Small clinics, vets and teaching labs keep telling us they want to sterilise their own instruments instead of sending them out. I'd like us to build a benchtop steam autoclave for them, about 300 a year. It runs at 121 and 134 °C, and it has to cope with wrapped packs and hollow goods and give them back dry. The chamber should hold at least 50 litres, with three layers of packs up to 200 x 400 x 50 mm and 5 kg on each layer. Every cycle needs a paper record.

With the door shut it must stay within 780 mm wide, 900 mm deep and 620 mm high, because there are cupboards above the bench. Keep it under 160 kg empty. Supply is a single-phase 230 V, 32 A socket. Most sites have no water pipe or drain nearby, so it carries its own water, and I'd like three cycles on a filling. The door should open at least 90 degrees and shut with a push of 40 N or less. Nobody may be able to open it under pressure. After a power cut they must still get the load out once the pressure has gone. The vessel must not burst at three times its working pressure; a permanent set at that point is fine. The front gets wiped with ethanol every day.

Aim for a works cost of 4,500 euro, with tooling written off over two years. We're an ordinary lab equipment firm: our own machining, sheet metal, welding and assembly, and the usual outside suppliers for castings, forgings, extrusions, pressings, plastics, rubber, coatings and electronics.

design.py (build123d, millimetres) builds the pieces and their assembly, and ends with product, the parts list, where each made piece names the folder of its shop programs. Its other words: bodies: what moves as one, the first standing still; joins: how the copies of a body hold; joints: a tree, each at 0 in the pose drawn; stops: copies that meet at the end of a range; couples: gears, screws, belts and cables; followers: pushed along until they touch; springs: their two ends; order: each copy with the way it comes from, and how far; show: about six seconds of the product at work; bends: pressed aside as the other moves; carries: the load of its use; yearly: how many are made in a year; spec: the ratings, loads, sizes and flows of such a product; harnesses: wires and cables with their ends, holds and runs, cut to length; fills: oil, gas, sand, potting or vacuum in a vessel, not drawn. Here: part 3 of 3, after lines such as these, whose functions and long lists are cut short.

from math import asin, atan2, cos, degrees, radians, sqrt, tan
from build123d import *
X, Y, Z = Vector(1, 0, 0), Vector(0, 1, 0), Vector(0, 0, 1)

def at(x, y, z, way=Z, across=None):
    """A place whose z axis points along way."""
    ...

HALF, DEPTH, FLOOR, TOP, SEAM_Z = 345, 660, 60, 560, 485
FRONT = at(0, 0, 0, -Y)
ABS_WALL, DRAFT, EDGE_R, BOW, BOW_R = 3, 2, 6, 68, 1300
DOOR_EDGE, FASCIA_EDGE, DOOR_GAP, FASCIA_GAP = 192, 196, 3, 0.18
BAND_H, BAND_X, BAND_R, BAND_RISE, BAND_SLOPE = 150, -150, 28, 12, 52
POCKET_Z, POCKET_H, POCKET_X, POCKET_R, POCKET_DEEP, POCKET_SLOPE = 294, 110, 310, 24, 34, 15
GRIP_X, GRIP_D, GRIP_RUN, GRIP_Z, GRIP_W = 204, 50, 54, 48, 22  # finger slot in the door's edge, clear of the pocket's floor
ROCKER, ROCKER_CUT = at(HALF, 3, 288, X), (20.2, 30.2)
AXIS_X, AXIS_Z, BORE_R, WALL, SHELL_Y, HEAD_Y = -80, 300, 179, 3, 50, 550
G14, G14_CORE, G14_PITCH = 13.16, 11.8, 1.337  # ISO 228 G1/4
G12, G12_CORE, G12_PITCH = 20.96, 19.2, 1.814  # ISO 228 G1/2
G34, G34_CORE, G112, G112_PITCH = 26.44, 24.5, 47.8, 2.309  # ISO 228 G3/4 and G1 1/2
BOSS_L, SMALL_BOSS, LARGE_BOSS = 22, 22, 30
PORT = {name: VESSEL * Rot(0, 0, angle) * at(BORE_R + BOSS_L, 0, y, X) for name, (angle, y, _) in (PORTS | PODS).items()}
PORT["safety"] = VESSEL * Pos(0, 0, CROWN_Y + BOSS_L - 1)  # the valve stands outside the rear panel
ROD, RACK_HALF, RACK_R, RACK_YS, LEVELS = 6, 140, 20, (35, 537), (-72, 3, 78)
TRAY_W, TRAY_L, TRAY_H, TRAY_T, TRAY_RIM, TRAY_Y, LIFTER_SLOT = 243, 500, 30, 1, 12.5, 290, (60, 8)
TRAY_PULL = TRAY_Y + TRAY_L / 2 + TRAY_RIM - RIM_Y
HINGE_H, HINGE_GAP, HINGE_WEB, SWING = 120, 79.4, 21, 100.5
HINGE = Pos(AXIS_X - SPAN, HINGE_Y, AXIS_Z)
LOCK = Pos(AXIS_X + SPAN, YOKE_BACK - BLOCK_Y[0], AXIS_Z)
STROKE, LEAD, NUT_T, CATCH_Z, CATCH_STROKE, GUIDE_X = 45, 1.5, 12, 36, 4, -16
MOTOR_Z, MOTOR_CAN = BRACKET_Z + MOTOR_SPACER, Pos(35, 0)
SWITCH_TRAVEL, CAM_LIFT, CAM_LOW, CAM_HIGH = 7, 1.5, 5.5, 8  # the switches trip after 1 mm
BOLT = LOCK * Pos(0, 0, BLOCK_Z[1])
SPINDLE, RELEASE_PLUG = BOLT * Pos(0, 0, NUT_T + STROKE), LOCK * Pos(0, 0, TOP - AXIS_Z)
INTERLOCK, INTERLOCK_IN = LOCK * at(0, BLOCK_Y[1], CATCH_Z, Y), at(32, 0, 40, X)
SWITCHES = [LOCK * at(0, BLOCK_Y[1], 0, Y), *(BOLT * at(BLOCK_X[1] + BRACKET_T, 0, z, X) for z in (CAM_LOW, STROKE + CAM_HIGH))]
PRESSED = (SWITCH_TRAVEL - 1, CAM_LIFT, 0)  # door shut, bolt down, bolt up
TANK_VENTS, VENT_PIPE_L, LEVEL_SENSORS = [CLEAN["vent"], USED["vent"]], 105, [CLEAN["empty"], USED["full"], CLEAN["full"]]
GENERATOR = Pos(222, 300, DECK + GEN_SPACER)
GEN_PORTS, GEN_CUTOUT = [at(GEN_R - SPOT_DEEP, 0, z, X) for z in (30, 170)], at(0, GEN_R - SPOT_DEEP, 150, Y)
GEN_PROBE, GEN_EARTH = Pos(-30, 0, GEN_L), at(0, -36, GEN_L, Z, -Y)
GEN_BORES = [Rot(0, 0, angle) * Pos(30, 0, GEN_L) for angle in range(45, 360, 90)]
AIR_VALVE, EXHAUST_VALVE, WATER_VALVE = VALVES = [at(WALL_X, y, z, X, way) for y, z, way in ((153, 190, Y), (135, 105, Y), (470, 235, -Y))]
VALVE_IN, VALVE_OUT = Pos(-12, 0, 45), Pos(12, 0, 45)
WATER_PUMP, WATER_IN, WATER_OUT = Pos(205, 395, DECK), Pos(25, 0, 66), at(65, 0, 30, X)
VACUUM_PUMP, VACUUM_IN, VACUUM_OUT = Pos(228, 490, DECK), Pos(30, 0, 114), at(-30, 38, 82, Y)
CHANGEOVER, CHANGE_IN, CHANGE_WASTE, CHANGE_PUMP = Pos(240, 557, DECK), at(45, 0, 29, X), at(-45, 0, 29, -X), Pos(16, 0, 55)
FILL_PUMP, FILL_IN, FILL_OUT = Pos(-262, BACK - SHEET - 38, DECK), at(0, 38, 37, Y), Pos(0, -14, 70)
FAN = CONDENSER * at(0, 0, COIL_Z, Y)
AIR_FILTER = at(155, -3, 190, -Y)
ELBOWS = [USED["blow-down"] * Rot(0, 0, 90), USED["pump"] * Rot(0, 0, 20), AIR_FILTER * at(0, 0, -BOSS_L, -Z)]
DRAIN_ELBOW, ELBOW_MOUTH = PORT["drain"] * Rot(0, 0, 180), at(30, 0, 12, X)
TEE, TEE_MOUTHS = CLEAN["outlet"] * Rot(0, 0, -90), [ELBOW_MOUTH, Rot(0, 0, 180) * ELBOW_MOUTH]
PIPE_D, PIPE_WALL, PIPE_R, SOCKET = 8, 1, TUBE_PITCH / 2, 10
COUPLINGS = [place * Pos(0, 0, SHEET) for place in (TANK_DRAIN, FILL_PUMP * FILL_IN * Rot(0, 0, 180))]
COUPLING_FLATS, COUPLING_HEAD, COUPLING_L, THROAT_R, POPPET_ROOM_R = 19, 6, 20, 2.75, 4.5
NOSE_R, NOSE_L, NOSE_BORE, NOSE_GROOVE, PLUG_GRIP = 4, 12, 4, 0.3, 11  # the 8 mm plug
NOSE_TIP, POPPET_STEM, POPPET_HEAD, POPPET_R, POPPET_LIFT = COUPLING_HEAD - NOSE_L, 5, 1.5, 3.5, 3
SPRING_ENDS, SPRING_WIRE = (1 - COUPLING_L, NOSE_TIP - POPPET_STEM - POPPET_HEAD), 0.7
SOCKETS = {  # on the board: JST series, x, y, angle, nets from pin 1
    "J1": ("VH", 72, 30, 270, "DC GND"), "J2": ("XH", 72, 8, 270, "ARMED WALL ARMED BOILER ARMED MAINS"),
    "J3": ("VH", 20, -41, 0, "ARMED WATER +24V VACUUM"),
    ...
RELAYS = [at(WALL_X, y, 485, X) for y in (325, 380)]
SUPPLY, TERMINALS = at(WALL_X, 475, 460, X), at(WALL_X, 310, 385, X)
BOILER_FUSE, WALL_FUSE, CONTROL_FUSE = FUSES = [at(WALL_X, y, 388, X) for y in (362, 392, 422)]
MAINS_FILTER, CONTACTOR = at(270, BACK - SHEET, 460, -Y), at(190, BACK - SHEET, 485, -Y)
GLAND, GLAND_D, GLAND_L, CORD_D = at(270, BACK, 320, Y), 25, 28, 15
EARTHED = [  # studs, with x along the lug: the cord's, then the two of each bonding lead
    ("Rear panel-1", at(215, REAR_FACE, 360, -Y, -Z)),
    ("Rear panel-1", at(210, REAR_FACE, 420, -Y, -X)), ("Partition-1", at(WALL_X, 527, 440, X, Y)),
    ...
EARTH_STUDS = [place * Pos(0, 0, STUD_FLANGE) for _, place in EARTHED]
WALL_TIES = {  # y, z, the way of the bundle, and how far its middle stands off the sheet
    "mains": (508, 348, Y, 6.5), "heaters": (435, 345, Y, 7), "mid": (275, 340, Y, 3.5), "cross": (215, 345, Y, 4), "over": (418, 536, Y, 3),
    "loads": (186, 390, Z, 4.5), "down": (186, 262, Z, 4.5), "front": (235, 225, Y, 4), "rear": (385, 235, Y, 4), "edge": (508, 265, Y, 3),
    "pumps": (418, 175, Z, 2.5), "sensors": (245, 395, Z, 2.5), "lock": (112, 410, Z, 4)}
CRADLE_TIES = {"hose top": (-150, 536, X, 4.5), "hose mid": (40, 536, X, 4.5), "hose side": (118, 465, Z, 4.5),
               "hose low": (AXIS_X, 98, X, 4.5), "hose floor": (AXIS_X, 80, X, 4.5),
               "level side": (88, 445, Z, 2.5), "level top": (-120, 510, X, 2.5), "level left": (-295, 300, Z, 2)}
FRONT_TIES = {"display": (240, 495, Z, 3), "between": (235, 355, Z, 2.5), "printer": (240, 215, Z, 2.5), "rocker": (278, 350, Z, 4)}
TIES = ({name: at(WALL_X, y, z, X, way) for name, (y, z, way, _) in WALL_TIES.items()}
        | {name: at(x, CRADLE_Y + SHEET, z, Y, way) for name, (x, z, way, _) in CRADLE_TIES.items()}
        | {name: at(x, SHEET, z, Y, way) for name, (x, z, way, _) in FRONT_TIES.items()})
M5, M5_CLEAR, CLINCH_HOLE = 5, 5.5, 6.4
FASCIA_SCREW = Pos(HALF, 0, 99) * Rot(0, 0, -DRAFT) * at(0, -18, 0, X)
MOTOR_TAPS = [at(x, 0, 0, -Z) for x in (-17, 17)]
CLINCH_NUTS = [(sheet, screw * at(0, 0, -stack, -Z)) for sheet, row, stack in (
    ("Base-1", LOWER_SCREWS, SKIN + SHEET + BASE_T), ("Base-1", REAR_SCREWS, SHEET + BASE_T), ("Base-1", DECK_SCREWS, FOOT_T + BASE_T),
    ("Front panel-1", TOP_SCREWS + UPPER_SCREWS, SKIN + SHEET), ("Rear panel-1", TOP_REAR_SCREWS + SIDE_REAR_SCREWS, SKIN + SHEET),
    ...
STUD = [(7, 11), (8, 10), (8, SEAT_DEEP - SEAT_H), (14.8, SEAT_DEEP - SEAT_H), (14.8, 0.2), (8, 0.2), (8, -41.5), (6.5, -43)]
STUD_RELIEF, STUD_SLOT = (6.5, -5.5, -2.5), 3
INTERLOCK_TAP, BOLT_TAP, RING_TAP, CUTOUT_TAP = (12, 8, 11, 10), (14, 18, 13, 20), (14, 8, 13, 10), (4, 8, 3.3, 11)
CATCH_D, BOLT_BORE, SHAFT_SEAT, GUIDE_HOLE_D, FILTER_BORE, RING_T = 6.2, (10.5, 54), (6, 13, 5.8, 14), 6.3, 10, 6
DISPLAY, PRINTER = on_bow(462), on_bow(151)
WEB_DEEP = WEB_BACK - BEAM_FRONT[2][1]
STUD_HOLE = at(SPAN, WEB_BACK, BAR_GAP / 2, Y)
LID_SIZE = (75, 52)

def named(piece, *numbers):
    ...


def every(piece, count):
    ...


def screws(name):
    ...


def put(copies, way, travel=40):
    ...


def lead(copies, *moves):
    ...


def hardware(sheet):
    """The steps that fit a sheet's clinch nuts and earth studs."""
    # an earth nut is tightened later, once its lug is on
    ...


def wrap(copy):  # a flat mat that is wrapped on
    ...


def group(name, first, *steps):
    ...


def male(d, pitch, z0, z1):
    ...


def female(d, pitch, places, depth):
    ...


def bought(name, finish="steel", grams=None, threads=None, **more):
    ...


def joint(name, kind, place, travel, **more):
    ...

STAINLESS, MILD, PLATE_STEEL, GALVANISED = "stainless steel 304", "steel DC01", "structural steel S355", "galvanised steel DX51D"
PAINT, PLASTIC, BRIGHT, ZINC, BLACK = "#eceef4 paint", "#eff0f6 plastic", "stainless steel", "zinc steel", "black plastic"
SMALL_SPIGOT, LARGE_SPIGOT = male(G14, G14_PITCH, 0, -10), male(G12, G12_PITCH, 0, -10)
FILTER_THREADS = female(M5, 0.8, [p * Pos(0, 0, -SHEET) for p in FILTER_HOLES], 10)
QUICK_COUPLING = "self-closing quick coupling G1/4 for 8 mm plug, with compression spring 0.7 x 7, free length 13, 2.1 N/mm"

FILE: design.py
MADE = {  # material, finish, threads
    "Base": (MILD, PAINT), "Front panel": (MILD, PAINT), "Rear panel": (MILD, PAINT), "Fascia bracket": (MILD, PAINT),
    "Right panel": (MILD, PAINT), "Left panel": (MILD, PAINT), "Top cover": (MILD, PAINT), "Seam rail": (MILD, PAINT),
    "Partition": (GALVANISED, ZINC), "Cradle": (GALVANISED, ZINC), "Condenser frame": (GALVANISED, ZINC),
    "Door cover": ("ABS V0", PLASTIC), "Fascia": ("ABS V0", PLASTIC), "Door post": ("ABS V0", PLASTIC), "Fascia post": ("ABS V0", PLASTIC),
    "Grip cup": ("ABS", PLASTIC), "Thermal break": ("GPO-3 laminate", "#e6e2d6 plastic"),
    "Shell": (STAINLESS, BRIGHT), "Head": (STAINLESS, BRIGHT), "Rim": (STAINLESS, BRIGHT), "Yoke": (STAINLESS, BRIGHT),
    "Small boss": (STAINLESS, BRIGHT, female(G14, G14_PITCH, [Pos()], BOSS_L)),
    "Large boss": (STAINLESS, BRIGHT, female(G12, G12_PITCH, [Pos()], BOSS_L)),
    **dict.fromkeys(("Blanket", "End pad", "Jacket", "Door pad"), ("felt", "#d8c777 felt")),  # glass-fibre needle felt
    "Filter body": (STAINLESS, BRIGHT, male(G12, G12_PITCH, -3, -10) + female(14, 1, [at(0, 0, -10, -Z)], 8)),
    "Filter ring": (STAINLESS, BRIGHT, male(14, 1, 0, RING_T)),
    **dict.fromkeys(("Rack frame", "Runner", "Rack tie", "Rack lug", "Tray", "Door plate", "Retainer"), (STAINLESS, BRIGHT)),
    "Gasket": ("silicone", "#c4472e rubber"),
    "Centre stud": ("stainless steel 17-4PH", BRIGHT, male(16, 2, STUD_RELIEF[1], STUD[-1][1])),
    "Beam bar": (PLATE_STEEL, ZINC), "Centre block": (PLATE_STEEL, ZINC, female(16, 2, [STUD_HOLE], WEB_DEEP)),
    "Tongue": (PLATE_STEEL, ZINC), "Door liner": (STAINLESS, BRIGHT),
    "Hinge block": (PLATE_STEEL, ZINC), "Hinge pin": ("stainless steel 420", BRIGHT), "Bush": ("bronze CuSn12", "bronze"),
    "Lock block": (PLATE_STEEL, ZINC), "Lock bolt": ("stainless steel 420", BRIGHT, female(14, 1, [Pos()], BOLT_TAP[1])),
    "Drive nut": ("bronze CuSn12", "bronze", male(14, 1, -2, -16) + female(10, LEAD, [Pos(0, 0, NUT_T)], NUT_T + 16)),
    "Lead screw": ("stainless steel 303", BRIGHT, male(10, LEAD, -3, -63)), "Lock bracket": (PLATE_STEEL, ZINC),
    **dict.fromkeys(("Tank", "Waste tank"), ("PP", "#efe9d2 plastic")), "Generator": ("aluminium 6061-T6", "aluminium"),
    "Fins": ("aluminium 3003-H14", "aluminium"), "Hairpin": ("copper", "copper"),
    **{f"{name} pipe": (STAINLESS, BRIGHT) for name in ("Air", "Feed", "Steam", "Drain", "Lock", "Vent")},
    **{f"{name} pipe": ("copper", "copper") for name in ("Exhaust", "Return", "Suction")},
    "Board": ("FR4", "green plastic")}
BOUGHT = {
    "Screw": bought("flanged button screw M5x10, stainless, with locking patch", BRIGHT, 3, male(M5, 0.8, 0, -10)),
    "Post screw": bought("TAPPING 4.2x13"), "Yoke screw": bought("ISO4762 M10x40"), "Small screw": bought("ISO7045 M3x8"),
    "Generator screw": bought("ISO4762 M5x25"), "Jam screw": bought("ISO4026 M16x16"), "Set screw": bought("ISO4026 M4x6"),
    "Bracket screw": bought("ISO4762 M5x12"), "Motor screw": bought("ISO4762 M3x35"), "Fan screw": bought("ISO4762 M5x40"),
    "Guide pin": bought("ISO2338 6x70"), "Clip": bought("DIN6799 12"), "Screw clip": bought("DIN6799 9"), "Standoff": bought("STANDOFF M3x10"),
    "Earth stud": bought("weld stud M6 x 12", BRIGHT, 3, male(6, 1, 0, 12), material=STAINLESS),
    "Clinch nut": bought("CLINCH M5"), "Earth nut": bought("ISO4032 M6"), "Foot nut": bought("ISO4032 M12"),
    "Toothed washer": bought("toothed lock washer M6", "steel", 0.3), "Small toothed washer": bought("toothed lock washer M5", "steel", 0.2),
    "Weld nut": bought("hexagon weld nut M12, DIN 929", "steel", 14, female(12, 1.75, [Pos(0, 0, 10)], 10), material="mild steel S235"),
    "Foot pad": bought("levelling foot M12, pad 55", BLACK, 45),
    "Foot stem": bought("levelling foot M12, pad 55", "chrome", 55, male(12, 1.75, 28, 70)),
    "Spacer": bought("spacer 5.3 x 10 x 12", BRIGHT, 5, material=STAINLESS),
    "Motor spacer": bought("spacer 3.2 x 6 x 25", BRIGHT, 4, material=STAINLESS),
    "Thrust washer": bought("thrust washer 14 x 26 x 1.5", "bronze", 4, material="sintered bronze"),
    **dict.fromkeys(("Ball washer", "Ball seat"), bought("spherical washer pair for M16, DIN 6319, hardened", "steel", 13)),
    "Release plug": bought("blanking plug 20", PLASTIC, 2, material="silicone"),
    "Filter mesh": bought("rimmed mesh disc 12.8", BRIGHT, 1, material=STAINLESS),
    "Display": bought("serial touch display 5 V 2 W", "#101113 plastic", 130),
    "Printer": bought("thermal panel printer 57 mm 24 V 10 W, lid catch 5 N", "#e4e4e6 plastic", 150),
    "Printer lid": bought("thermal panel printer 57 mm 24 V 10 W, lid catch 5 N", "#e4e4e6 plastic", 15),
    "Mains switch": bought("two-pole rocker switch 250 V 16 A, 5 N", BLACK, 14),
    "Rocker": bought("two-pole rocker switch 250 V 16 A, 5 N", "#0b6b43 plastic", 2),
    "Wall heater": bought("silicone heating mat 230 V 1500 W with Pt100, thermostat and thermal fuse", "#b5482f rubber", 950, material="silicone"),
    "Cartridge": bought("screw-in cartridge heater 16 x 150, 230 V 1100 W", BRIGHT, 190, male(18, 2, 0, -10)),
    "Cut-out": bought("thermal cut-out 230 C, 250 V 25 A, screw terminals", "white plastic", 12, male(4, 0.7, 0, -6), material="steatite"),
    "Lock motor": bought("spur gear motor with through shaft 24 V 20 W, 200 rpm, 0.8 Nm", "steel", 300, female(3, 0.5, MOTOR_TAPS, 7)),
    "Motor shaft": bought("spur gear motor with through shaft 24 V 20 W, 200 rpm, 0.8 Nm", "steel", 14),
    "Interlock": bought("diaphragm locking cylinder for steam, out from 0.05 bar, spring return", BRIGHT, 150, male(12, 1, 0, -6), material=STAINLESS),
    "Interlock pin": bought("diaphragm locking cylinder for steam, out from 0.05 bar, spring return", BRIGHT, 9, material=STAINLESS),
    "Limit switch": bought("plunger limit switch 5 A, 3 N, travel 7 mm, to 125 C", BLACK, 18, male(10, 1, 0, -6)),
    "Switch plunger": bought("plunger limit switch 5 A, 3 N, travel 7 mm, to 125 C", BRIGHT, 2, material=STAINLESS),
    "Coupling": bought(QUICK_COUPLING, "chrome", 24, male(G14, G14_PITCH, 0, -COUPLING_L), material=STAINLESS),
    "Poppet": bought(QUICK_COUPLING, "white plastic", 0.25, material="PTFE"),
    "Poppet spring": bought(QUICK_COUPLING, BRIGHT, 0.4, material="stainless spring steel 301"),
    "Coupling seal": bought(QUICK_COUPLING, "black rubber", 0.06, material="rubber EPDM"),
    "Wire clip": bought(QUICK_COUPLING, BRIGHT, 0.6, material="stainless spring steel 301", flexible=True),
    "Hose plug": bought("8 mm coupling plug, elbow with 6 mm barb", "chrome", 16, material=STAINLESS, prop=True),
    "Tank boss": bought("spin-weld tank fitting G1/4", "white plastic", 3, female(G14, G14_PITCH, [Pos()], 20), material="PP"),
    "Tank neck": bought("spin-weld tank fitting G1 1/2", "white plastic", 14, female(G112, G112_PITCH, [Pos()], 20), material="PP"),
    "Tank plug": bought("screw plug G1 1/2 with thread seal ring", "white plastic", 25, male(G112, G112_PITCH, 0, -12), material="PP"),
    "Generator plug": bought("screw plug G3/4 with FKM seal", BRIGHT, 85, male(G34, G12_PITCH, 0, -12), material=STAINLESS),
    "Block probe": bought("Pt100 probe M10 x 1, stem 6 x 60", BRIGHT, 30, male(10, 1, 0, -10), material=STAINLESS),
    "Level sensor": bought("level and conductivity sensor G1/4", BLACK, 15, SMALL_SPIGOT),
    "Probe": bought("Pt100 probe G1/2, class A, four wires", BRIGHT, 80, LARGE_SPIGOT, material=STAINLESS),
    "Transducer": bought("pressure transducer G1/4 with cooling neck, -1 to 3 bar, 5 V", BRIGHT, 110, SMALL_SPIGOT, material=STAINLESS),
    "Safety valve": bought("steam safety valve G1/2 with test ring, 2.8 bar", BRIGHT, 150, LARGE_SPIGOT, material=STAINLESS),
    "Union": bought("compression union G1/4 for 8 mm tube", BRIGHT, 38, SMALL_SPIGOT, material=STAINLESS),
    "Elbow": bought("swivel compression elbow G1/4 for 8 mm tube", BRIGHT, 50, SMALL_SPIGOT, material=STAINLESS),
    "Tee": bought("swivel compression tee G1/4 for 8 mm tube", BRIGHT, 65, SMALL_SPIGOT, material=STAINLESS),
    "Drain elbow": bought("swivel compression elbow G1/2 for 8 mm tube", BRIGHT, 75, LARGE_SPIGOT, material=STAINLESS),
    "Air filter": bought("air filter capsule 0.22 micron G1/4", "white plastic", 20, male(G14, G14_PITCH, 0, -9), material="PP"),
    "Valve": bought("steam solenoid valve, normally closed, 24 V 8 W", BRIGHT, 320, material=STAINLESS),
    "Exhaust valve": bought("steam solenoid valve, normally open, 24 V 8 W", BRIGHT, 320, material=STAINLESS),
    "Changeover valve": bought("three-way steam solenoid valve, seats 1.5 and 5, 24 V 8 W", BRIGHT, 380, material=STAINLESS),
    "Fill pump": bought("reversible peristaltic pump 24 V 12 W, 0.6 l/min", BLACK, 260, female(G14, G14_PITCH, [FILL_IN], 20)),
    "Water pump": bought("dosing pump with check valve 24 V 30 W, 5 bar", "#a8322a plastic", 430),
    "Vacuum pump": bought("two-head diaphragm vacuum pump on rubber mounts 24 V 60 W", "aluminium", 2400),
    "Fan": bought("fan 120 x 38, 24 V 6 W", BLACK, 250),
    "Relay": bought("solid-state relay 230 V 30 A on heat sink", "dark grey paint", 330),
    "Power supply": bought("enclosed power supply 230 V to 24 V 200 W, fused", "aluminium", 450),
    "Terminal block": bought("two-pole ceramic distribution block 32 A", "white plastic", 45, material="steatite"),
    "Fuse holder": bought("fused terminal block 250 V with 10 A fuse 5 x 20", BLACK, 15),
    "Boiler fuse": bought("fused terminal block 250 V with 25 A fuse", BLACK, 20),
    "Control fuse": bought("fused terminal block 250 V with 4 A slow fuse 5 x 20", BLACK, 15),
    "Contactor": bought("two-pole contactor 250 V 40 A, coil 24 V 4 W", "grey plastic", 260, FILTER_THREADS),
    "Mains filter": bought("mains filter 250 V 32 A with two fuse holders", "aluminium", 380, FILTER_THREADS),
    "Gland": bought("cable gland M25", "grey plastic", 20, male(GLAND_D, 1.5, 0, -10)),
    "Gland nut": bought("gland lock nut M25", "grey plastic", 4, female(GLAND_D, 1.5, [Pos(0, 0, 5)], 5)),
    "Grommet": bought("open grommet 25 x 20", "black rubber", 2, material="rubber EPDM")}

TURNS = 360 * STROKE / LEAD
UNLOCKED = {"motor": TURNS}
OPENED = UNLOCKED | {"door": SWING}
LID_PIVOT = FRONT * PRINTER * at(0, -LID_SIZE[1] / 2, 2.4, X)
PIPE_ENDS = {"Air": ("Valve-1", "Union-1"), "Feed": ("Water pump-1", "Union-3"), "Steam": ("Union-4", "Union-2"),
             "Drain": ("Drain elbow-1", "Exhaust valve-1"), "Exhaust": ("Exhaust valve-1", "Hairpin-2"), "Return": ("Hairpin-1", "Hairpin-2"),
             "Suction": ("Hairpin-1", "Changeover valve-1"), "Lock": ("Union-5", "Interlock-1")}
VESSEL_BOSSES = named("Small boss", 1, 2, 3, 5) + every("Large boss", 2)
VALVE_COPIES = ["Valve-1", "Exhaust valve-1", "Valve-2"]
DRAIN_COUPLING, FILL_COUPLING = ([f"{piece}-{n}" for piece, row in BOUGHT.items() if row["bought"] == QUICK_COUPLING] for n in (1, 2))

ORDER = [
    {"put": ["Base-1"]}, put(every("Weld nut", 4), -Z), *hardware("Base-1"),
    *(group(name.lower(), f"{name}-1", *hardware(f"{name}-1")) for name in ("Front panel", "Cradle", "Top cover")),
    *(group(name.lower(), f"{name}-1", put(f"Seam rail-{n}", way), *hardware(f"{name}-1")) for n, name, way in ((1, "Right panel", -X), (2, "Left panel", X))),
    put("@front panel", -Y, 80), put(["Fascia bracket-1", "Small boss-4"], -Y),
    group("clean tank", "Tank-1", put("Tank neck-1", -Y), put(every("Tank boss", 4), Y)),
    group("used tank", "Waste tank-1", put(["Tank neck-2", "Tank boss-9"], -Y), put(named("Tank boss", 5, 6, 7, 8), Y)),
    lead("@used tank", Y * 60, X * 60, Z * 500), put(["Tank plug-2", *DRAIN_COUPLING], -Y),
    group("vessel", "Shell-1", put("Rim-1", -Y), put(every("Rack lug", 4), Y, 560), put("Head-1", Y), put("Yoke-1", -Y), put(VESSEL_BOSSES[:5], X),
          put("Large boss-2", -Z), put("Large boss-3", Y), *hardware("Yoke-1"), wrap("Wall heater-1"),
          put("Drain elbow-1", -Z), wrap("Blanket-1"), put("Thermal break-1", -Y), put("@cradle", Y, 140), put("End pad-1", Y)),
    lead("@vessel", Y * 30, Z * 500), put(screws("cradle"), -Z),
    group("wall", "Partition-1", put(every("Standoff", 6), -X), *hardware("Partition-1")),
    lead("@wall", X * 10, Z * 500), put(screws("wall foot"), -Z), put(screws("wall edge"), X),
    *(step for n in range(1, 5) for step in (put(f"Foot nut-{n}", -Z), put([f"Foot stem-{n}", f"Foot pad-{n}"], -Z))),
    group("front", "Fascia-1", put(every("Fascia post", 4), Y, 60),
          put("Display-1", Plane(FRONT * DISPLAY).z_dir), put(["Printer-1", "Printer lid-1"], Plane(FRONT * PRINTER).z_dir, 60)),
    put(every("Grommet", 2), -Y), put("@front", -Y), put(named("Post screw", 5, 6, 7, 8), Y), put(screws("fascia"), Plane(FASCIA_SCREW).z_dir),
    group("lock", "Lock block-1", put("Guide pin-1", Z), put(["Limit switch-1", "Switch plunger-1"], Y)),
    lead("@lock", X * 100, Y * 40, X * 120), put(named("Yoke screw", 4, 5, 6, 7), -Y),
    put("@clean tank", Y, 660), put(["Tank plug-1", "Air filter-1"], -Y),
    put(every("Level sensor", 3) + named("Union", 6, 7), Y), put(every("Elbow", 3) + ["Tee-1"] + every("Vent pipe", 2), Y),
    group("boiler", "Generator-1", put(["Generator plug-1", "Block probe-1", "Small toothed washer-1"], Z, 70), put(screws("earth"), Z),
          put(every("Cartridge", 4), Z, 200), put(named("Union", 3, 4), X), put("Cut-out-1", Y), wrap("Jacket-1")),
    put(["Water pump-1", "Vacuum pump-1", "Changeover valve-1"], Z, 500), lead("Fill pump-1", Z * 22, Y * 100), put(screws("deck"), Z),

    put(every("Spacer", 3), Z), put("@boiler", Z, 500), put(every("Generator screw", 3), -Z),
    group("condenser", "Condenser frame-1", *hardware("Condenser frame-1"), put("Fins-1", -Y, 60),
          put(every("Hairpin", 2), -X, 180), put("Return pipe-1", X), put("Fan-1", Y), put(every("Fan screw", 4), Y, 50)),
    lead("@condenser", Z * 22, Y * 100), put(screws("frame"), -Z),
    put(["Probe-1", "Transducer-1", *named("Union", 1, 2, 5)], X, 220),
    put(VALVE_COPIES + every("Relay", 2) + ["Power supply-1", "Terminal block-1", "Boiler fuse-1", "Fuse holder-1", "Control fuse-1", "Board-1"], X, 220),
    put(screws("wall") + every("Small screw", 6), X),
    put("Drain pipe-1", X, 420), put(["Air pipe-1", "Feed pipe-1", "Steam pipe-1", "Suction pipe-1"], X, 220), put("Exhaust pipe-1", X, 220),
    group("strainer", "Filter body-1", put("Filter mesh-1", -Z), put("Filter mesh-2", -Z), put("Filter ring-1", -Z)),
    lead("@strainer", Z * 30, -Y * 120),
    group("rack", "Rack frame-1", put(every("Runner", 6), Y), put("Rack frame-2", Y), put(every("Rack tie", 4), Y)), put("@rack", -Y, 560),
    put(every("Tray", 3), -Y, 560), put("Hose plug-1", -Y),
    group("skin", "Door cover-1", put([*every("Door post", 4), "Grip cup-1"], Y, 80)),
    group("plate", "Door plate-1", put(["Ball seat-1", "Ball washer-1"], -Y), put("Centre stud-1", -Y), put("Retainer-1", -Y, 60),
          put(screws("retainer"), -Y)),
    group("door", "Beam bar-1", put(["Centre block-1", "Tongue-1"], Z), put("Beam bar-2", Z), put("Bush-1", -Z), put("Bush-2", Z),
          put("Door liner-1", Y, 100), put(screws("liner"), Y), put("Door pad-1", Y), put("@plate", Y, 50), put("Jam screw-1", -Y),
          put("Gasket-1", Y), put("Hinge block-1", -X, 60), put("Hinge pin-1", Z, 140), put("Clip-1", -X),
          put("@skin", -Y, 100), put(every("Post screw", 4), Y)),
    put("@door", -Y, 100), lead(every("Yoke screw", 3), Y * 75, -X * 60),
    group("drive", "Lock bracket-1", put("Thrust washer-1", -Z, 120), put("Lead screw-1", -Z, 140), put("Thrust washer-2", Z), put("Screw clip-1", -X),
          put(every("Motor spacer", 2), Z), put(["Lock motor-1", "Motor shaft-1"], Z), put(every("Motor screw", 2), -Z), put("Set screw-1", Y),
          put("Drive nut-1", -Z, 80), put("Lock bolt-1", -Z), put(named("Limit switch", 2, 3) + named("Switch plunger", 2, 3), X)),
    lead("@drive", Z * 100, X * 40, Y * 25, Z * 200), put(every("Bracket screw", 2), X),
    put(["Interlock-1", "Interlock pin-1"], Y, 30), put("Lock pipe-1", X, 220),
    group("rear", "Rear panel-1", *hardware("Rear panel-1"), put(["Mains filter-1", "Contactor-1"], -Y),
          put(screws("filter") + ["Gland-1"], Y), put("Gland nut-1", -Y)),
    put("@rear", Y, 80), put(screws("rear") + ["Safety valve-1", *FILL_COUPLING], Y), put("Hose plug-2", Y),
    put("@right panel", X), put("@left panel", -X), put(["Mains switch-1", "Rocker-1"], X), put("@top cover", Z, 100),
    put(screws("right"), X), put(screws("left"), -X), put(screws("covers"), Y), put("Release plug-1", Z)]


# ---------------------------------------------------------------- wiring and hoses
def end(on, by, place, **more):
    return {"on": on, "by": by, "at": place.position, "out": Plane(place).z_dir, "row": Plane(place).x_dir, **more}


def lug(n):
    return end(f"Earth stud-{n}", "ring M6", EARTH_STUDS[n - 1] * at(0, 0, 0, X, Z))


def fuse(copy, place, side):
    """The lower (-1) or upper (1) terminal of a fuse."""
    return end(copy, "ferrule", place * Pos(0, 9 * side, 24))


def relay(n):
    return end(f"Relay-{n}", "ferrule", RELAYS[n - 1] * at(0, -40, 66, -Y), pitch=20)


def harness(name, ends, runs, wires=(), cables=(), holds=(), after="Lock pipe-1"):
    """The board's sockets and the ties that the runs name are added by themselves."""
    stops = [stop for run in runs for stop in (run["via"] if isinstance(run, dict) else run) if isinstance(stop, str)]
    ties = {tie: {"tie": sheet, "at": (TIES[tie] * Pos(0, 0, row[tie][-1])).position, "along": row[tie][2]}
            for sheet, row in (("Partition-1", WALL_TIES), ("Cradle-1", CRADLE_TIES), ("Front panel-1", FRONT_TIES)) for tie in row if tie in stops}
    return {"name": name, "after": after, "ends": {ref: {"board": "Board-1", "ref": ref} for ref in SOCKETS if ref in stops} | ends,
            "holds": ties | dict(holds), "runs": runs, "wires": wires, "cables": cables}


def fan_out(ref, size, *units):
    """Wires from a socket's pins, in turn, to units given as (end, pins, amps)."""
    pins = [(f"{unit}.{n}", amps) for unit, count, amps in units for n in range(1, count + 1)]
    colours = {"DC": "red", "+24V": "red", "+5V": "orange", "GND": "black"}
    return [[net, f"{ref}.{n}", pin, f"{size} {colours.get(net, 'white')}", amps]
            for n, (net, (pin, amps)) in enumerate(zip(SOCKETS[ref][-1].split(), pins), 1)]


def sleeved(*via):
    return {"via": via, "cover": "sleeve"}


def hose(name, start, finish, *via):
    """Thick-walled PTFE tube, stiff enough for the fittings' ferrules."""
    return harness(f"{name} hose", {"a": end(start[0], "fitting", start[1]), "b": end(finish[0], "fitting", finish[1])}, [["a", *via, "b"]],
                   cables=[{"kind": "PTFE hose 8x5", "d": PIPE_D, "from": "a", "to": "b"}])


BOILER_AMPS, WALL_AMPS, CONTROL_AMPS = 19.1, 6.5, 0.9
HEATER_AMPS = BOILER_AMPS + WALL_AMPS
AMPS = HEATER_AMPS + CONTROL_AMPS
CORES = (("LINE", "brown", AMPS), ("NEUTRAL", "blue", AMPS), ("PE", "green-yellow", 0))
HARNESSES = [
    harness("Mains cord",
            {"wall": {"by": "open", "at": (GLAND * Pos(0, 0, 70)).position, "out": -Y},
             "strip": {"by": "strip", "at": (GLAND * Pos(0, 0, -25)).position, "along": -Y},
             "line": end("Mains filter-1", "ferrule", MAINS_FILTER * at(0, -45, 38, -Y), pitch=16),
             "earth": lug(1)},
            [["wall", 63, "gland", 32, "strip"], sleeved("strip", 120, (270, 598, 355), "line"), ["strip", 140, (245, 608, 305), (218, 640, 310), "earth"]],
            [[net, f"strip.{n}", to, f"6 mm2 {colour}", amps] for n, ((net, colour, amps), to) in enumerate(zip(CORES, ("line.1", "line.2", "earth.1")), 1)],
            [{"kind": "3x6 cable", "d": CORD_D, "from": "wall", "to": "strip", "cores": [[net, str(n), str(n), *rest] for n, (net, *rest) in enumerate(CORES, 1)]}],
            {"gland": {"by": "Gland-1", "at": (GLAND * Pos(0, 0, 7)).position, "along": Y}}, "@rear"),
    *(harness(f"Earth bond {n}", {"a": lug(2 * n), "b": lug(2 * n + 1)}, [["a", length, "b"]], [["PE", "a.1", "b.1", "4 mm2 green-yellow"]], after="@rear")
      for n, length in enumerate((150, 170, 170, 170, 100, 110), 1)),
    harness("Generator bond", {"a": lug(14), "b": end("Generator-1", "ring M5", GENERATOR * GEN_EARTH * at(0, 0, 0, X, Z))},
            [["a", 110, "b"]], [["PE", "a.1", "b.1", "6 mm2 silicone green-yellow"]]),
    harness("Supply bond", {"a": lug(15), "b": end("Power supply-1", "ferrule", SUPPLY * at(-34, -70, 28, -Y))},
            [["a", 100, "b"]], [["PE", "a.1", "b.1", "1.5 mm2 green-yellow"]]),
    # the rocker feeds the 24 V supply, and this the contactor's coil through the bolt's switch: off or unlocked, no heater is live
    harness("Mains",
            {"load": end("Mains filter-1", "ferrule", MAINS_FILTER * Pos(0, 25, 50), pitch=16),
             "contactor": end("Contactor-1", "ferrule", CONTACTOR * at(0, 15, 60, Z, -X), pitch=16)},
            [["load", 115, "contactor"]],
            [["L", "load.1", "contactor.1", "6 mm2 silicone brown", HEATER_AMPS], ["N", "load.2", "contactor.2", "6 mm2 silicone blue", HEATER_AMPS]], after="@rear"),
    harness("Rocker",
            {"load": end("Mains filter-1", "ferrule", MAINS_FILTER * Pos(0, -25, 50), pitch=16),
             "fuse": end("Control fuse-1", "ferrule", CONTROL_FUSE * at(0, 0, 24, Z, Y), pitch=18),
             "supply": end("Power supply-1", "ferrule", SUPPLY * at(-20, -70, 28, -Y), pitch=9),
             "switch": end("Mains switch-1", "spade 4.8", ROCKER * at(6, 0, -22, -Z, Y), pitch=7.5)},
            [["load", 205, (215, 565, 375), "mains", 76, "heaters", 165, "mid", 62, "cross"], ["mains", 95, "supply"], ["heaters", 105, (185, 410, 355), "fuse"],
             sleeved("cross", 320, (200, 165, 362), (245, 110, 362), (275, 35, 400), "rocker"), sleeved("rocker", 105, (270, 20, 298), "switch")],
            [[net, a, b, f"{size} mm2 silicone {'blue' if net.endswith('N') else 'brown'}", CONTROL_AMPS] for net, a, b, size in (
                ("L", "load.1", "fuse.1", 2.5), ("FUSED_L", "fuse.2", "switch.1", 1), ("ON_L", "switch.2", "supply.1", 1),
                ("N", "load.2", "switch.3", 1), ("ON_N", "switch.4", "supply.2", 1))], after="@rear"),
    harness("Heater feed",
            {"contactor": end("Contactor-1", "ferrule", CONTACTOR * Pos(0, -30, 60), pitch=16), "block": end("Terminal block-1", "ferrule", TERMINALS * Pos(0, 8, 24)),
             "boiler fuse": fuse("Boiler fuse-1", BOILER_FUSE, -1), "wall fuse": fuse("Fuse holder-1", WALL_FUSE, -1)},
            [["contactor", 300, (215, 500, 400), (222, 400, 368), "boiler fuse"], ["contactor", 250, (200, 500, 410), (208, 430, 385), "wall fuse"],
             ["contactor", 370, (235, 500, 420), (245, 350, 398), "block"]],
            [["HEAT_L", "contactor.1", "boiler fuse.1", "6 mm2 silicone brown", BOILER_AMPS], ["HEAT_L", "contactor.1", "wall fuse.1", "2.5 mm2 silicone brown", WALL_AMPS],
             ["HEAT_N", "contactor.2", "block.1", "6 mm2 silicone blue", HEATER_AMPS]], after="@rear"),
    harness("Boiler",
            {"fuse": fuse("Boiler fuse-1", BOILER_FUSE, 1), "relay": relay(1), "block": end("Terminal block-1", "ferrule", TERMINALS * Pos(14, 8, 24)),
             "cut-out": end("Cut-out-1", "ferrule", GENERATOR * GEN_CUTOUT * Pos(0, 0, 16), pitch=10)},
            [["fuse", 80, "relay", 280, (232, 370, 345), (232, 412, 280), "cut-out", 250, (200, 410, 280), (200, 385, 335), "block"]],
            [[net, a, b, "6 mm2 silicone brown", BOILER_AMPS] for net, a, b in (
                ("BOILER_FUSED", "fuse.1", "relay.2"), ("BOILER_L", "relay.1", "cut-out.2"), ("CARTRIDGE_L", "cut-out.1", "block.1"))]),
    harness("Wall heater",
            {"fuse": fuse("Fuse holder-1", WALL_FUSE, 1), "relay": relay(2), "block": end("Terminal block-1", "ferrule", TERMINALS * at(18, -15, 16, -Y)),
             "mat": end("Wall heater-1", "lead", PORT["power"] * Pos(0, 0, 25))},
            [["fuse", 70, "relay", 210, (195, 440, 345), "mat", 190, (170, 420, 325), (165, 350, 345), "block"]],
            [["WALL_FUSED", "fuse.1", "relay.1", "1 mm2 silicone brown", WALL_AMPS], ["WALL_L", "relay.2", "mat.1", "1 mm2 silicone brown", WALL_AMPS],
             ["HEAT_N", "block.1", "mat.2", "1 mm2 silicone blue", WALL_AMPS]]),
    *(harness(f"Cartridge leads {n}",
              {"heater": end(f"Cartridge-{n}", "lead", GENERATOR * bore * Pos(0, 0, 14)),
               "block": end("Terminal block-1", "ferrule", TERMINALS * Pos(x, -9, 24), pitch=6)}, [["heater", length, "block"]],
              [["CARTRIDGE_L", "block.1", "heater.1", "AWG14 PTFE brown", BOILER_AMPS / 4], ["HEAT_N", "block.2", "heater.2", "AWG14 PTFE blue", BOILER_AMPS / 4]])
      for n, (bore, x, length) in enumerate(zip(GEN_BORES, (6, 18, -18, -6), (130, 110, 110, 135)), 1)),
    harness("Control",
            {"supply": end("Power supply-1", "ferrule", SUPPLY * Pos(-20, 58, 36), pitch=9), "coil": end("Contactor-1", "ferrule", CONTACTOR * Pos(0, 36, 60), pitch=12),
             **{f"relay {n}": end(f"Relay-{n}", "ferrule", place * Pos(0, 30, 75), pitch=12) for n, place in enumerate(RELAYS, 1)}},
            [["J1", 190, (180, 290, 540), (165, 385, 541), "over", 110, (170, 445, 540), (200, 452, 530), "supply"],
             ["J2", 135, (235, 290, 500), "relay 1"], ["J2", 220, (250, 300, 490), (255, 360, 505), "relay 2"],
             ["J2", 220, (190, 285, 525), (175, 320, 545), (165, 385, 543), "over"], ["over", 205, (186, 470, 541), (195, 540, 530), "coil"]],
            fan_out("J1", "AWG18", ("supply", 2, 6.1)) + fan_out("J2", "AWG24", ("relay 2", 2, 0.02), ("relay 1", 2, 0.02), ("coil", 2, 0.17)), after="@rear"),
    harness("Loads",
            {**{f"valve {n}": end(copy, "spade 4.8", place * Pos(0, 29, 31), pitch=10) for n, (copy, place) in enumerate(zip(VALVE_COPIES, VALVES), 1)},
             **{f"level {n}": end(f"Level sensor-{n}", "lead", place * Pos(0, 0, 14)) for n, place in enumerate(LEVEL_SENSORS, 1)},
             "valve 4": end("Changeover valve-1", "spade 4.8", CHANGEOVER * Pos(-12, 0, 70), pitch=10), "fill": end("Fill pump-1", "lead", FILL_PUMP * Pos(-12, 12, 56)),
             "water": end("Water pump-1", "spade 4.8", WATER_PUMP * Pos(-22, 0, 52), pitch=10),
             "vacuum": end("Vacuum pump-1", "lead", VACUUM_PUMP * at(-45, -32, 42, -Y)), "fan": end("Fan-1", "lead", FAN * at(-45, -60, 20, -Y))},
            [*([ref, 80, "loads"] for ref in ("J3", "J4", "J6")), sleeved("loads", 145, (165, 186, 335), "down", 70, "front", 155, "rear", 135, "edge"),
             ["down", 105, (190, 182, 225), "valve 1"], ["down", 200, (165, 205, 190), (200, 160, 140), "valve 2"],
             ["rear", 80, "pumps", 75, "water"], ["pumps", 105, "vacuum"], ["rear", 125, (190, 430, 210), "valve 3"], ["edge", 160, (160, 600, 245), "fan"],
             ["edge", 180, (200, 555, 215), "valve 4"], ["level top", 195, (-215, 600, 520), "level 3"], ["level left", 205, (-285, 620, 215), "fill"],
             sleeved("edge", 230, (135, 555, 300), (120, 548, 390), "level side", 240, (40, 548, 502), "level top"), ["level top", 225, (-230, 595, 465), "level 1"],
             ["level top", 320, (-215, 580, 460), (-275, 575, 390), "level left", 185, (-326, 592, 195), "level 2"]],
            fan_out("J3", "AWG20", ("water", 2, 1.3), ("vacuum", 2, 2.5)) + fan_out("J6", "AWG24", *((f"level {n}", 2, 0.01) for n in (1, 2, 3)))
            + fan_out("J4", "AWG22", *((f"valve {n}", 2, 0.35) for n in (1, 2, 3, 4)), ("fan", 2, 0.25), ("fill", 2, 0.5))),
    harness("Sensors",
            {"chamber": end("Probe-1", "lead", PORT["probe"] * Pos(0, 0, 30)), "mat": end("Wall heater-1", "lead", PORT["sensor"] * Pos(0, 0, 25)),
             "boiler": end("Block probe-1", "lead", GENERATOR * GEN_PROBE * Pos(0, 0, 24)), "pressure": end("Transducer-1", "lead", PORT["gauge"] * Pos(0, 0, 75))},
            [["J5", 55, "sensors", 140, (180, 222, 345), "chamber"], ["sensors", 150, (175, 275, 335), "mat"],
             ["sensors", 135, (185, 270, 345), "boiler"], ["sensors", 155, (215, 240, 335), "pressure"]],
            fan_out("J5", "AWG24 PTFE", ("chamber", 4, 0.01), ("mat", 2, 0.01), ("boiler", 2, 0.01), ("pressure", 3, 0.01))),
    harness("Lock",
            {"motor": end("Lock motor-1", "lead", LOCK * MOTOR_CAN * at(0, 17, MOTOR_Z + 52, Y)),
             **{f"switch {n}": end(f"Limit switch-{n}", "lead", place * (at(10, 0, 14, X) if n == 1 else Pos(0, 0, 22))) for n, place in enumerate(SWITCHES, 1)}},
            [["J7", 90, "motor"], ["J7", 85, "lock"], ["lock", 175, (200, 98, 362), (205, 96, 320), "switch 1"],
             ["lock", 150, (225, 85, 372), "switch 2"], ["lock", 150, (225, 85, 400), "switch 3"]],
            fan_out("J7", "AWG24", ("motor", 2, 0.85), ("switch 1", 2, 0.01), ("switch 2", 2, 1.5), ("switch 3", 2, 0.01))),
    harness("Front",
            {"screen": end("Display-1", "JST XH 4", FRONT * DISPLAY * at(0, 0, -14, -Z)), "paper": end("Printer-1", "JST XH 4", FRONT * PRINTER * at(0, 0, -42, -Z))},
            [sleeved("J8", 205, (225, 60, 535), "display"), ["display", 120, (258, 22, 462), "screen"],
             sleeved("display", 145, "between", 145, "printer"), ["printer", 105, (258, 24, 170), "paper"]],
            fan_out("J8", "AWG24", ("screen", 4, 0.4), ("paper", 4, 0.4))),
    hose("Clean water", ("Tee-1", TEE * TEE_MOUTHS[0]), ("Valve-2", WATER_VALVE * VALVE_IN),
         235, (-280, 564, 528), "hose top", 200, "hose mid", 120, "hose side", 390, (135, 578, 345), (215, 560, 270), (240, 505, 238)),
    hose("Fill", ("Fill pump-1", FILL_PUMP * FILL_OUT), ("Tee-1", TEE * TEE_MOUTHS[1]), 270, (-298, 590, 250)),
    hose("Dosing", ("Valve-2", WATER_VALVE * VALVE_OUT), ("Water pump-1", WATER_PUMP * WATER_IN), 155),
    hose("Vacuum", ("Changeover valve-1", CHANGEOVER * CHANGE_PUMP), ("Vacuum pump-1", VACUUM_PUMP * VACUUM_IN), 165),
    hose("Used water", ("Vacuum pump-1", VACUUM_PUMP * VACUUM_OUT), ("Elbow-2", ELBOWS[1] * ELBOW_MOUTH), 310, (150, 562, 135), "hose low", 140),
    # it ends above the water, so that the chamber breathes through the tank's vent when the power is off
    hose("Blow-down", ("Changeover valve-1", CHANGEOVER * CHANGE_WASTE), ("Elbow-1", ELBOWS[0] * ELBOW_MOUTH), 285, "hose floor", 250, (-245, 566, 88)),
    hose("Air", ("Elbow-3", ELBOWS[2] * ELBOW_MOUTH), ("Valve-1", AIR_VALVE * VALVE_IN), 180, (240, 86, 190))]


# ---------------------------------------------------------------- handling
def act(name, joint_name, grip, place, by, *curve):
    return {"act": name, "joint": joint_name, "from": curve[0][0], "to": curve[-1][0], "grip": grip, "at": place.position, "hold": "Base-1",
            "by": by, "curve": curve, "source": "estimated from the parts and their ratings"}


HINGE_RUBS, TRAY_RUBS = [["Bush-1", "Hinge pin-1"], ["Bush-1", "Hinge block-1"], ["Gasket-1", "Rim-1"]], [["Tray-2", "Runner-3"], ["Tray-2", "Runner-4"]]
TRAY_FRONT = Pos(AXIS_X, TRAY_Y - TRAY_L / 2 - TRAY_RIM / 2, AXIS_Z + LEVELS[1])
PLUG_RUBS = ["Poppet spring-1", ["Coupling seal-1", "Hose plug-1"], ["Wire clip-1", "Hose plug-1"]]
PLUG_MIDDLE = COUPLINGS[0] * Pos(0, 0, COUPLING_HEAD + PLUG_GRIP / 2)
ACTS = [
    act("switch on", "rocker", "Rocker-1", ROCKER * Pos(0, -9, 7), ["Mains switch-1"], (0, 0), (9, 5), (14, 1), (20, 3)),
    act("door open", "door", "Door cover-1", FRONT * Pos(DOOR_EDGE - 3, POCKET_Z, GRIP_Z + GRIP_W), HINGE_RUBS + ["suction"],
        (0, 20), (0.3, 12), (2, 4), (98, 2), (SWING, 10)),
    act("plug in drain hose", "hose plug 1", "Hose plug-1", PLUG_MIDDLE, PLUG_RUBS,
        (NOSE_L, 0), (9.3, 0), (7.6, 15), (7.4, 6), (6, 6), (5, 14), (4, 12), (POPPET_LIFT, 12), (2.9, 20), (0.6, 25), (0.2, 8), (0, 22)),
    act("drawer out", "tray 2", "Tray-2", TRAY_FRONT, TRAY_RUBS, (0, 5), (5, 4), (TRAY_L / 2, 4)),
    act("drawer in", "tray 2", "Tray-2", TRAY_FRONT, TRAY_RUBS, (TRAY_L / 2, 5), (5, 4), (0, 6)),
    act("door close", "door", "Door cover-1", FRONT * Pos(DOOR_EDGE - 30, AXIS_Z, BOW + BAND_RISE), HINGE_RUBS + ["Limit switch-1"],
        (SWING, 8), (1.4, 8), (0.75, 12), (0.58, 18)),  # the door switch has tripped; the bolt draws in the rest
    {"act": "key press", "mate": "fingertip", "at": (FRONT * DISPLAY).position, "hold": "Base-1",
     "by": ["Display-1"], "curve": [[0, 0], [0.1, 1]], "source": "usual for touch glass"},
    act("open printer lid", "printer lid", "Printer lid-1", FRONT * PRINTER * Pos(0, 9, 2), ["Printer-1"], (0, 0), (3, 5), (8, 0.5), (80, 0.2)),
    act("unscrew drain filter", "drain filter", "Filter body-1", PORT["drain"] * Pos(0, 0, -BOSS_L - 6), [["Filter body-1", "Large boss-2"]],
        (0, 300), (20, 20), (6 * 360, 10)),
    act("unscrew air filter", "air filter", "Air filter-1", AIR_FILTER * Pos(0, 0, 7), [["Air filter-1", "Small boss-4"]],
        (0, 400), (30, 30), (7 * 360, 10)),
    act("unlock without power by nut driver", "motor", "Motor shaft-1", LOCK * Pos(0, 0, MOTOR_Z + 32), [["Lead screw-1", "Drive nut-1"], "Lock motor-1"],
        (0, 300), (360, 150), (TURNS, 80))]

product = {
    "name": "Benchtop steam autoclave",
    "yearly": 300,
    "pieces": {name: dict(zip(("folder", "material", "finish", "threads"), (name.lower().replace(" ", "_"), *row)))
               for name, row in MADE.items()} | BOUGHT,
    "bodies": {
        "frame": ["Base-1"],
        "door": ["Door cover-1", "Door liner-1", "Door plate-1", "Gasket-1", "Centre stud-1", "Jam screw-1", "Centre block-1", "Tongue-1",
                 "Grip cup-1", "Door pad-1", "Ball washer-1", "Ball seat-1", "Retainer-1", *screws("retainer"),
                 *every("Beam bar", 2), *every("Bush", 2), *every("Door post", 4), *every("Post screw", 4), *screws("liner")],
        "motor": ["Motor shaft-1", "Lead screw-1", "Set screw-1", "Screw clip-1"], "bolt": ["Lock bolt-1", "Drive nut-1"], "interlock": ["Interlock pin-1"],
        **{f"switch {n}": [f"Switch plunger-{n}"] for n in (1, 2, 3)}, **{f"tray {n}": [f"Tray-{n}"] for n in (1, 2, 3)},
        **{f"{piece.lower()} {n}": [f"{piece}-{n}"] for piece in ("Hose plug", "Poppet") for n in (1, 2)},
        "rocker": ["Rocker-1"], "printer lid": ["Printer lid-1"], "air filter": ["Air filter-1"], "release plug": ["Release plug-1"],
        "drain filter": ["Filter body-1", "Filter ring-1", *every("Filter mesh", 2)]},
    "joins": [
        # pipe threads have sealant; nut in bolt, set screw and motor screws have thread locker
        *([copy, "Base-1", "weld"] for copy in every("Weld nut", 4) + ["Front panel-1"]),  # projection and spot welds
        *([copy, "Front panel-1", "weld"] for copy in ("Fascia bracket-1", "Small boss-4")),
        *([copy, "Shell-1", "weld"] for copy in ["Rim-1", "Head-1"] + VESSEL_BOSSES), ["Yoke-1", "Rim-1", "weld"],  # TIG
        ["Large boss-3", "Head-1", "weld"], *([f"Rack lug-{n}", "Rim-1" if n < 3 else "Shell-1", "weld"] for n in range(1, 5)),
        ["Seam rail-1", "Right panel-1", "weld"], ["Seam rail-2", "Left panel-1", "weld"],  # spot welds
        *([bar, copy, "weld"] for bar in every("Beam bar", 2) for copy in ("Centre block-1", "Tongue-1")),  # MAG fillets
        *([runner, frame, "weld"] for runner in every("Runner", 6) for frame in every("Rack frame", 2)),  # in a jig
        *([tie, "Rack frame-2", "weld"] for tie in every("Rack tie", 3)), ["Rack tie-4", "Rack frame-1", "weld"],
        ["Rack frame-1", "Rim-1", "rests"], ["Rack frame-2", "Shell-1", "rests"],
        *([copy, "Door cover-1", "glue"] for copy in every("Door post", 4)), *([copy, "Fascia-1", "glue"] for copy in every("Fascia post", 4)),
        ["Wall heater-1", "Shell-1", "glue"], ["Blanket-1", "Wall heater-1", "glue"],  # silicone adhesive
        ["End pad-1", "Blanket-1", "glue"], ["Jacket-1", "Generator-1", "glue"], ["Door pad-1", "Door liner-1", "glue"],
        ["Grip cup-1", "Door cover-1", "glue"], ["Vent pipe-1", "Union-6", "crimp"], ["Vent pipe-2", "Union-7", "crimp"],
        ["Display-1", "Fascia-1", "snap"], ["Printer-1", "Fascia-1", "snap"], ["Mains switch-1", "Right panel-1", "snap"],
        *([copy, "Front panel-1", "snap"] for copy in every("Grommet", 2)),
        ["Gasket-1", "Door plate-1", "snap"],  # in the groove's dovetail
        ["Bush-1", "Beam bar-1", "press"], ["Bush-2", "Beam bar-2", "press"],
        ["Guide pin-1", "Lock block-1", "press"], *([copy, "Partition-1", "press"] for copy in every("Standoff", 6)),
        *([f"Clinch nut-{n}", sheet, "press"] for n, (sheet, _) in enumerate(CLINCH_NUTS, 1)),
        *([sheet, f"Earth stud-{n}", "weld"] for n, (sheet, _) in enumerate(EARTHED, 1)),  # stud welds
        *([copy, "Tank-1", "weld"] for copy in every("Tank boss", 4) + ["Tank neck-1"]),  # spin welds
        *([copy, "Waste tank-1", "weld"] for copy in named("Tank boss", *range(5, 10)) + ["Tank neck-2"]),
        *([tube_, copy, "crimp"] for tube_ in every("Hairpin", 2) for copy in ("Fins-1", "Condenser frame-1")),  # tubes expanded
        # copper ends are torch-brazed, the others held by the ferrules of compression fittings
        *([f"{name} pipe-1", copy, "solder" if "Hairpin" in copy else "crimp"] for name, ends in PIPE_ENDS.items() for copy in ends)],
    "joints": [  # the feet and the centre stud are set once on their threads and locked, so have no joints
        joint("interlock", "slide", INTERLOCK, [-CATCH_STROKE, 0]),
        joint("release plug", "slide", RELEASE_PLUG, [0, 10], loose=True),
        joint("motor", "hinge", LOCK * at(0, 0, MOTOR_Z, -Z), [0, TURNS]),
        joint("bolt", "slide", BOLT, [0, STROKE]),
        joint("door", "hinge", HINGE * at(0, 0, 0, -Z), [0, SWING], after=UNLOCKED, holds_by="hand"),
        *(joint(f"switch {n}", "slide", place, [-pressed, SWITCH_TRAVEL - pressed])
          for n, (place, pressed) in enumerate(zip(SWITCHES, PRESSED), 1)),
        *(joint(f"tray {n}", "slide", at(AXIS_X, TRAY_Y, AXIS_Z + z, -Y), [0, TRAY_PULL], after=OPENED, comes_out=True)
          for n, z in enumerate(LEVELS, 1)),  # from half way the hands carry the tray
        joint("hose plug 1", "slide", COUPLINGS[0], [0, NOSE_L + 3], after=OPENED, loose=True, comes_out=True, holds_by=["Wire clip-1", "Hose plug-1"]),
        joint("hose plug 2", "slide", COUPLINGS[1], [0, NOSE_L + 3], loose=True, holds_by=["Wire clip-2", "Hose plug-2"]),
        *(joint(f"poppet {n}", "slide", place, [0, POPPET_LIFT]) for n, place in enumerate(COUPLINGS, 1)),
        joint("rocker", "hinge", ROCKER * at(0, 0, 0, X), [0, 20]),
        joint("printer lid", "hinge", LID_PIVOT, [0, 80]),
        joint("air filter", "screw", AIR_FILTER, [0, 7 * 360], pitch=G14_PITCH, after=OPENED, comes_out=True),
        joint("drain filter", "screw", PORT["drain"] * at(0, 0, -BOSS_L, -Z), [0, 6 * 360], pitch=G12_PITCH, after=OPENED, comes_out=True)],
    "couples": [{"follows": "bolt", "drive": "motor", "ratio": LEAD / 360, "between": ["Drive nut-1", "Lead screw-1"]}],
    "followers": [{"joint": f"switch {n}", "between": [f"Switch plunger-{n}", cam], "toward": -1}
                  for n, cam in enumerate(("Tongue-1", "Drive nut-1", "Drive nut-1"), 1)]
                 + [{"joint": f"poppet {n}", "between": [f"Poppet-{n}", f"Hose plug-{n}"], "toward": 1} for n in (1, 2)],
    "springs": [{"copy": f"Poppet spring-{n}", "from": ["frame", (place * Pos(0, 0, SPRING_ENDS[0])).position],
                 "to": [f"poppet {n}", (place * Pos(0, 0, SPRING_ENDS[1])).position]} for n, place in enumerate(COUPLINGS, 1)],
    "stops": [{"joint": "door", "at": SWING, "between": ["Beam bar-1", "Hinge block-1"]},
              {"joint": "door", "at": 0, "between": ["Gasket-1", "Rim-1"]},
              {"joint": "bolt", "at": 0, "between": ["Drive nut-1", "Lock block-1"]},
              {"joint": "bolt", "at": STROKE, "between": ["Drive nut-1", "Lead screw-1"]},
              *({"joint": f"{piece.lower()} {n}", "at": travel, "between": [f"{piece}-{n}", f"Coupling-{n}"]}
                for piece, travel in (("Hose plug", 0), ("Poppet", POPPET_LIFT)) for n in (1, 2)),
              *({"joint": f"tray {n}", "at": 0, "between": [f"Tray-{n}", f"Rack tie-{n}"]} for n in (1, 2, 3))],
    "bends": [["Gasket-1", "Rim-1"],  # the rim folds both lips back
              *([f"{piece}-{n}", f"Hose plug-{n}"] for piece in ("Coupling seal", "Wire clip") for n in (1, 2))],
    "order": ORDER,
    "harnesses": HARNESSES,
    "show": [{"move": {"motor": TURNS}, "seconds": 0.7},
             {"move": {"door": SWING}, "seconds": 1.3}, {"move": {"tray 1": 230, "tray 2": 150, "tray 3": 70}, "seconds": 1},
             {"move": {"tray 1": 0, "tray 2": 0, "tray 3": 0}, "seconds": 1}, {"move": {"door": 0}, "seconds": 1.3},
             {"move": {"motor": 0}, "seconds": 0.7}, {"move": {"interlock": -CATCH_STROKE}, "seconds": 0.3}],
    "carries": [{"on": every("Tray", 3), "newtons": 150}],
    "fills": [{"in": "Tank-1", "of": "water", "litres": 3.2}],
    "spec": {
        "size": [None, 812, TOP], "grams": 135000, "volts": 230, "watts": round(230 * AMPS), "bar": 2.1, "range_c": [5, 134],
        "hot": {"Wall heater-1": 140} | dict.fromkeys(every("Cartridge", 4), 200),
        "mates": [["Small boss-4", "G1/4"], ["Large boss-3", "G1/2"]],
        "wetted": ["Shell-1", "Head-1", "Rim-1", "Door plate-1", "Gasket-1", "Tray-1", "Runner-1", "Rack frame-1", "Filter body-1",
                   "Generator-1", "Steam pipe-1", "Tank-1", "Hairpin-1"],
        "meets": ["water", "ethanol", "autoclave"],
        "loads": [{"in": "Shell-1", "bar": 6.3}],  # three times the working pressure
        "work": [{"drive": "motor", "by": "motor", "out": "bolt", "travel": STROKE, "newtons": 250, "rated": 800}],
        "flows": [{"of": of, "bar": 2.1, "in": a.position, "out": b.position, "bore": 4} for of, a, b in (
            ("steam", WATER_PUMP * WATER_OUT, PORT["steam"]), ("steam", PORT["drain"], CHANGEOVER * CHANGE_PUMP), ("air", AIR_VALVE * VALVE_IN, PORT["air"]))],
        "acts": ACTS},
}
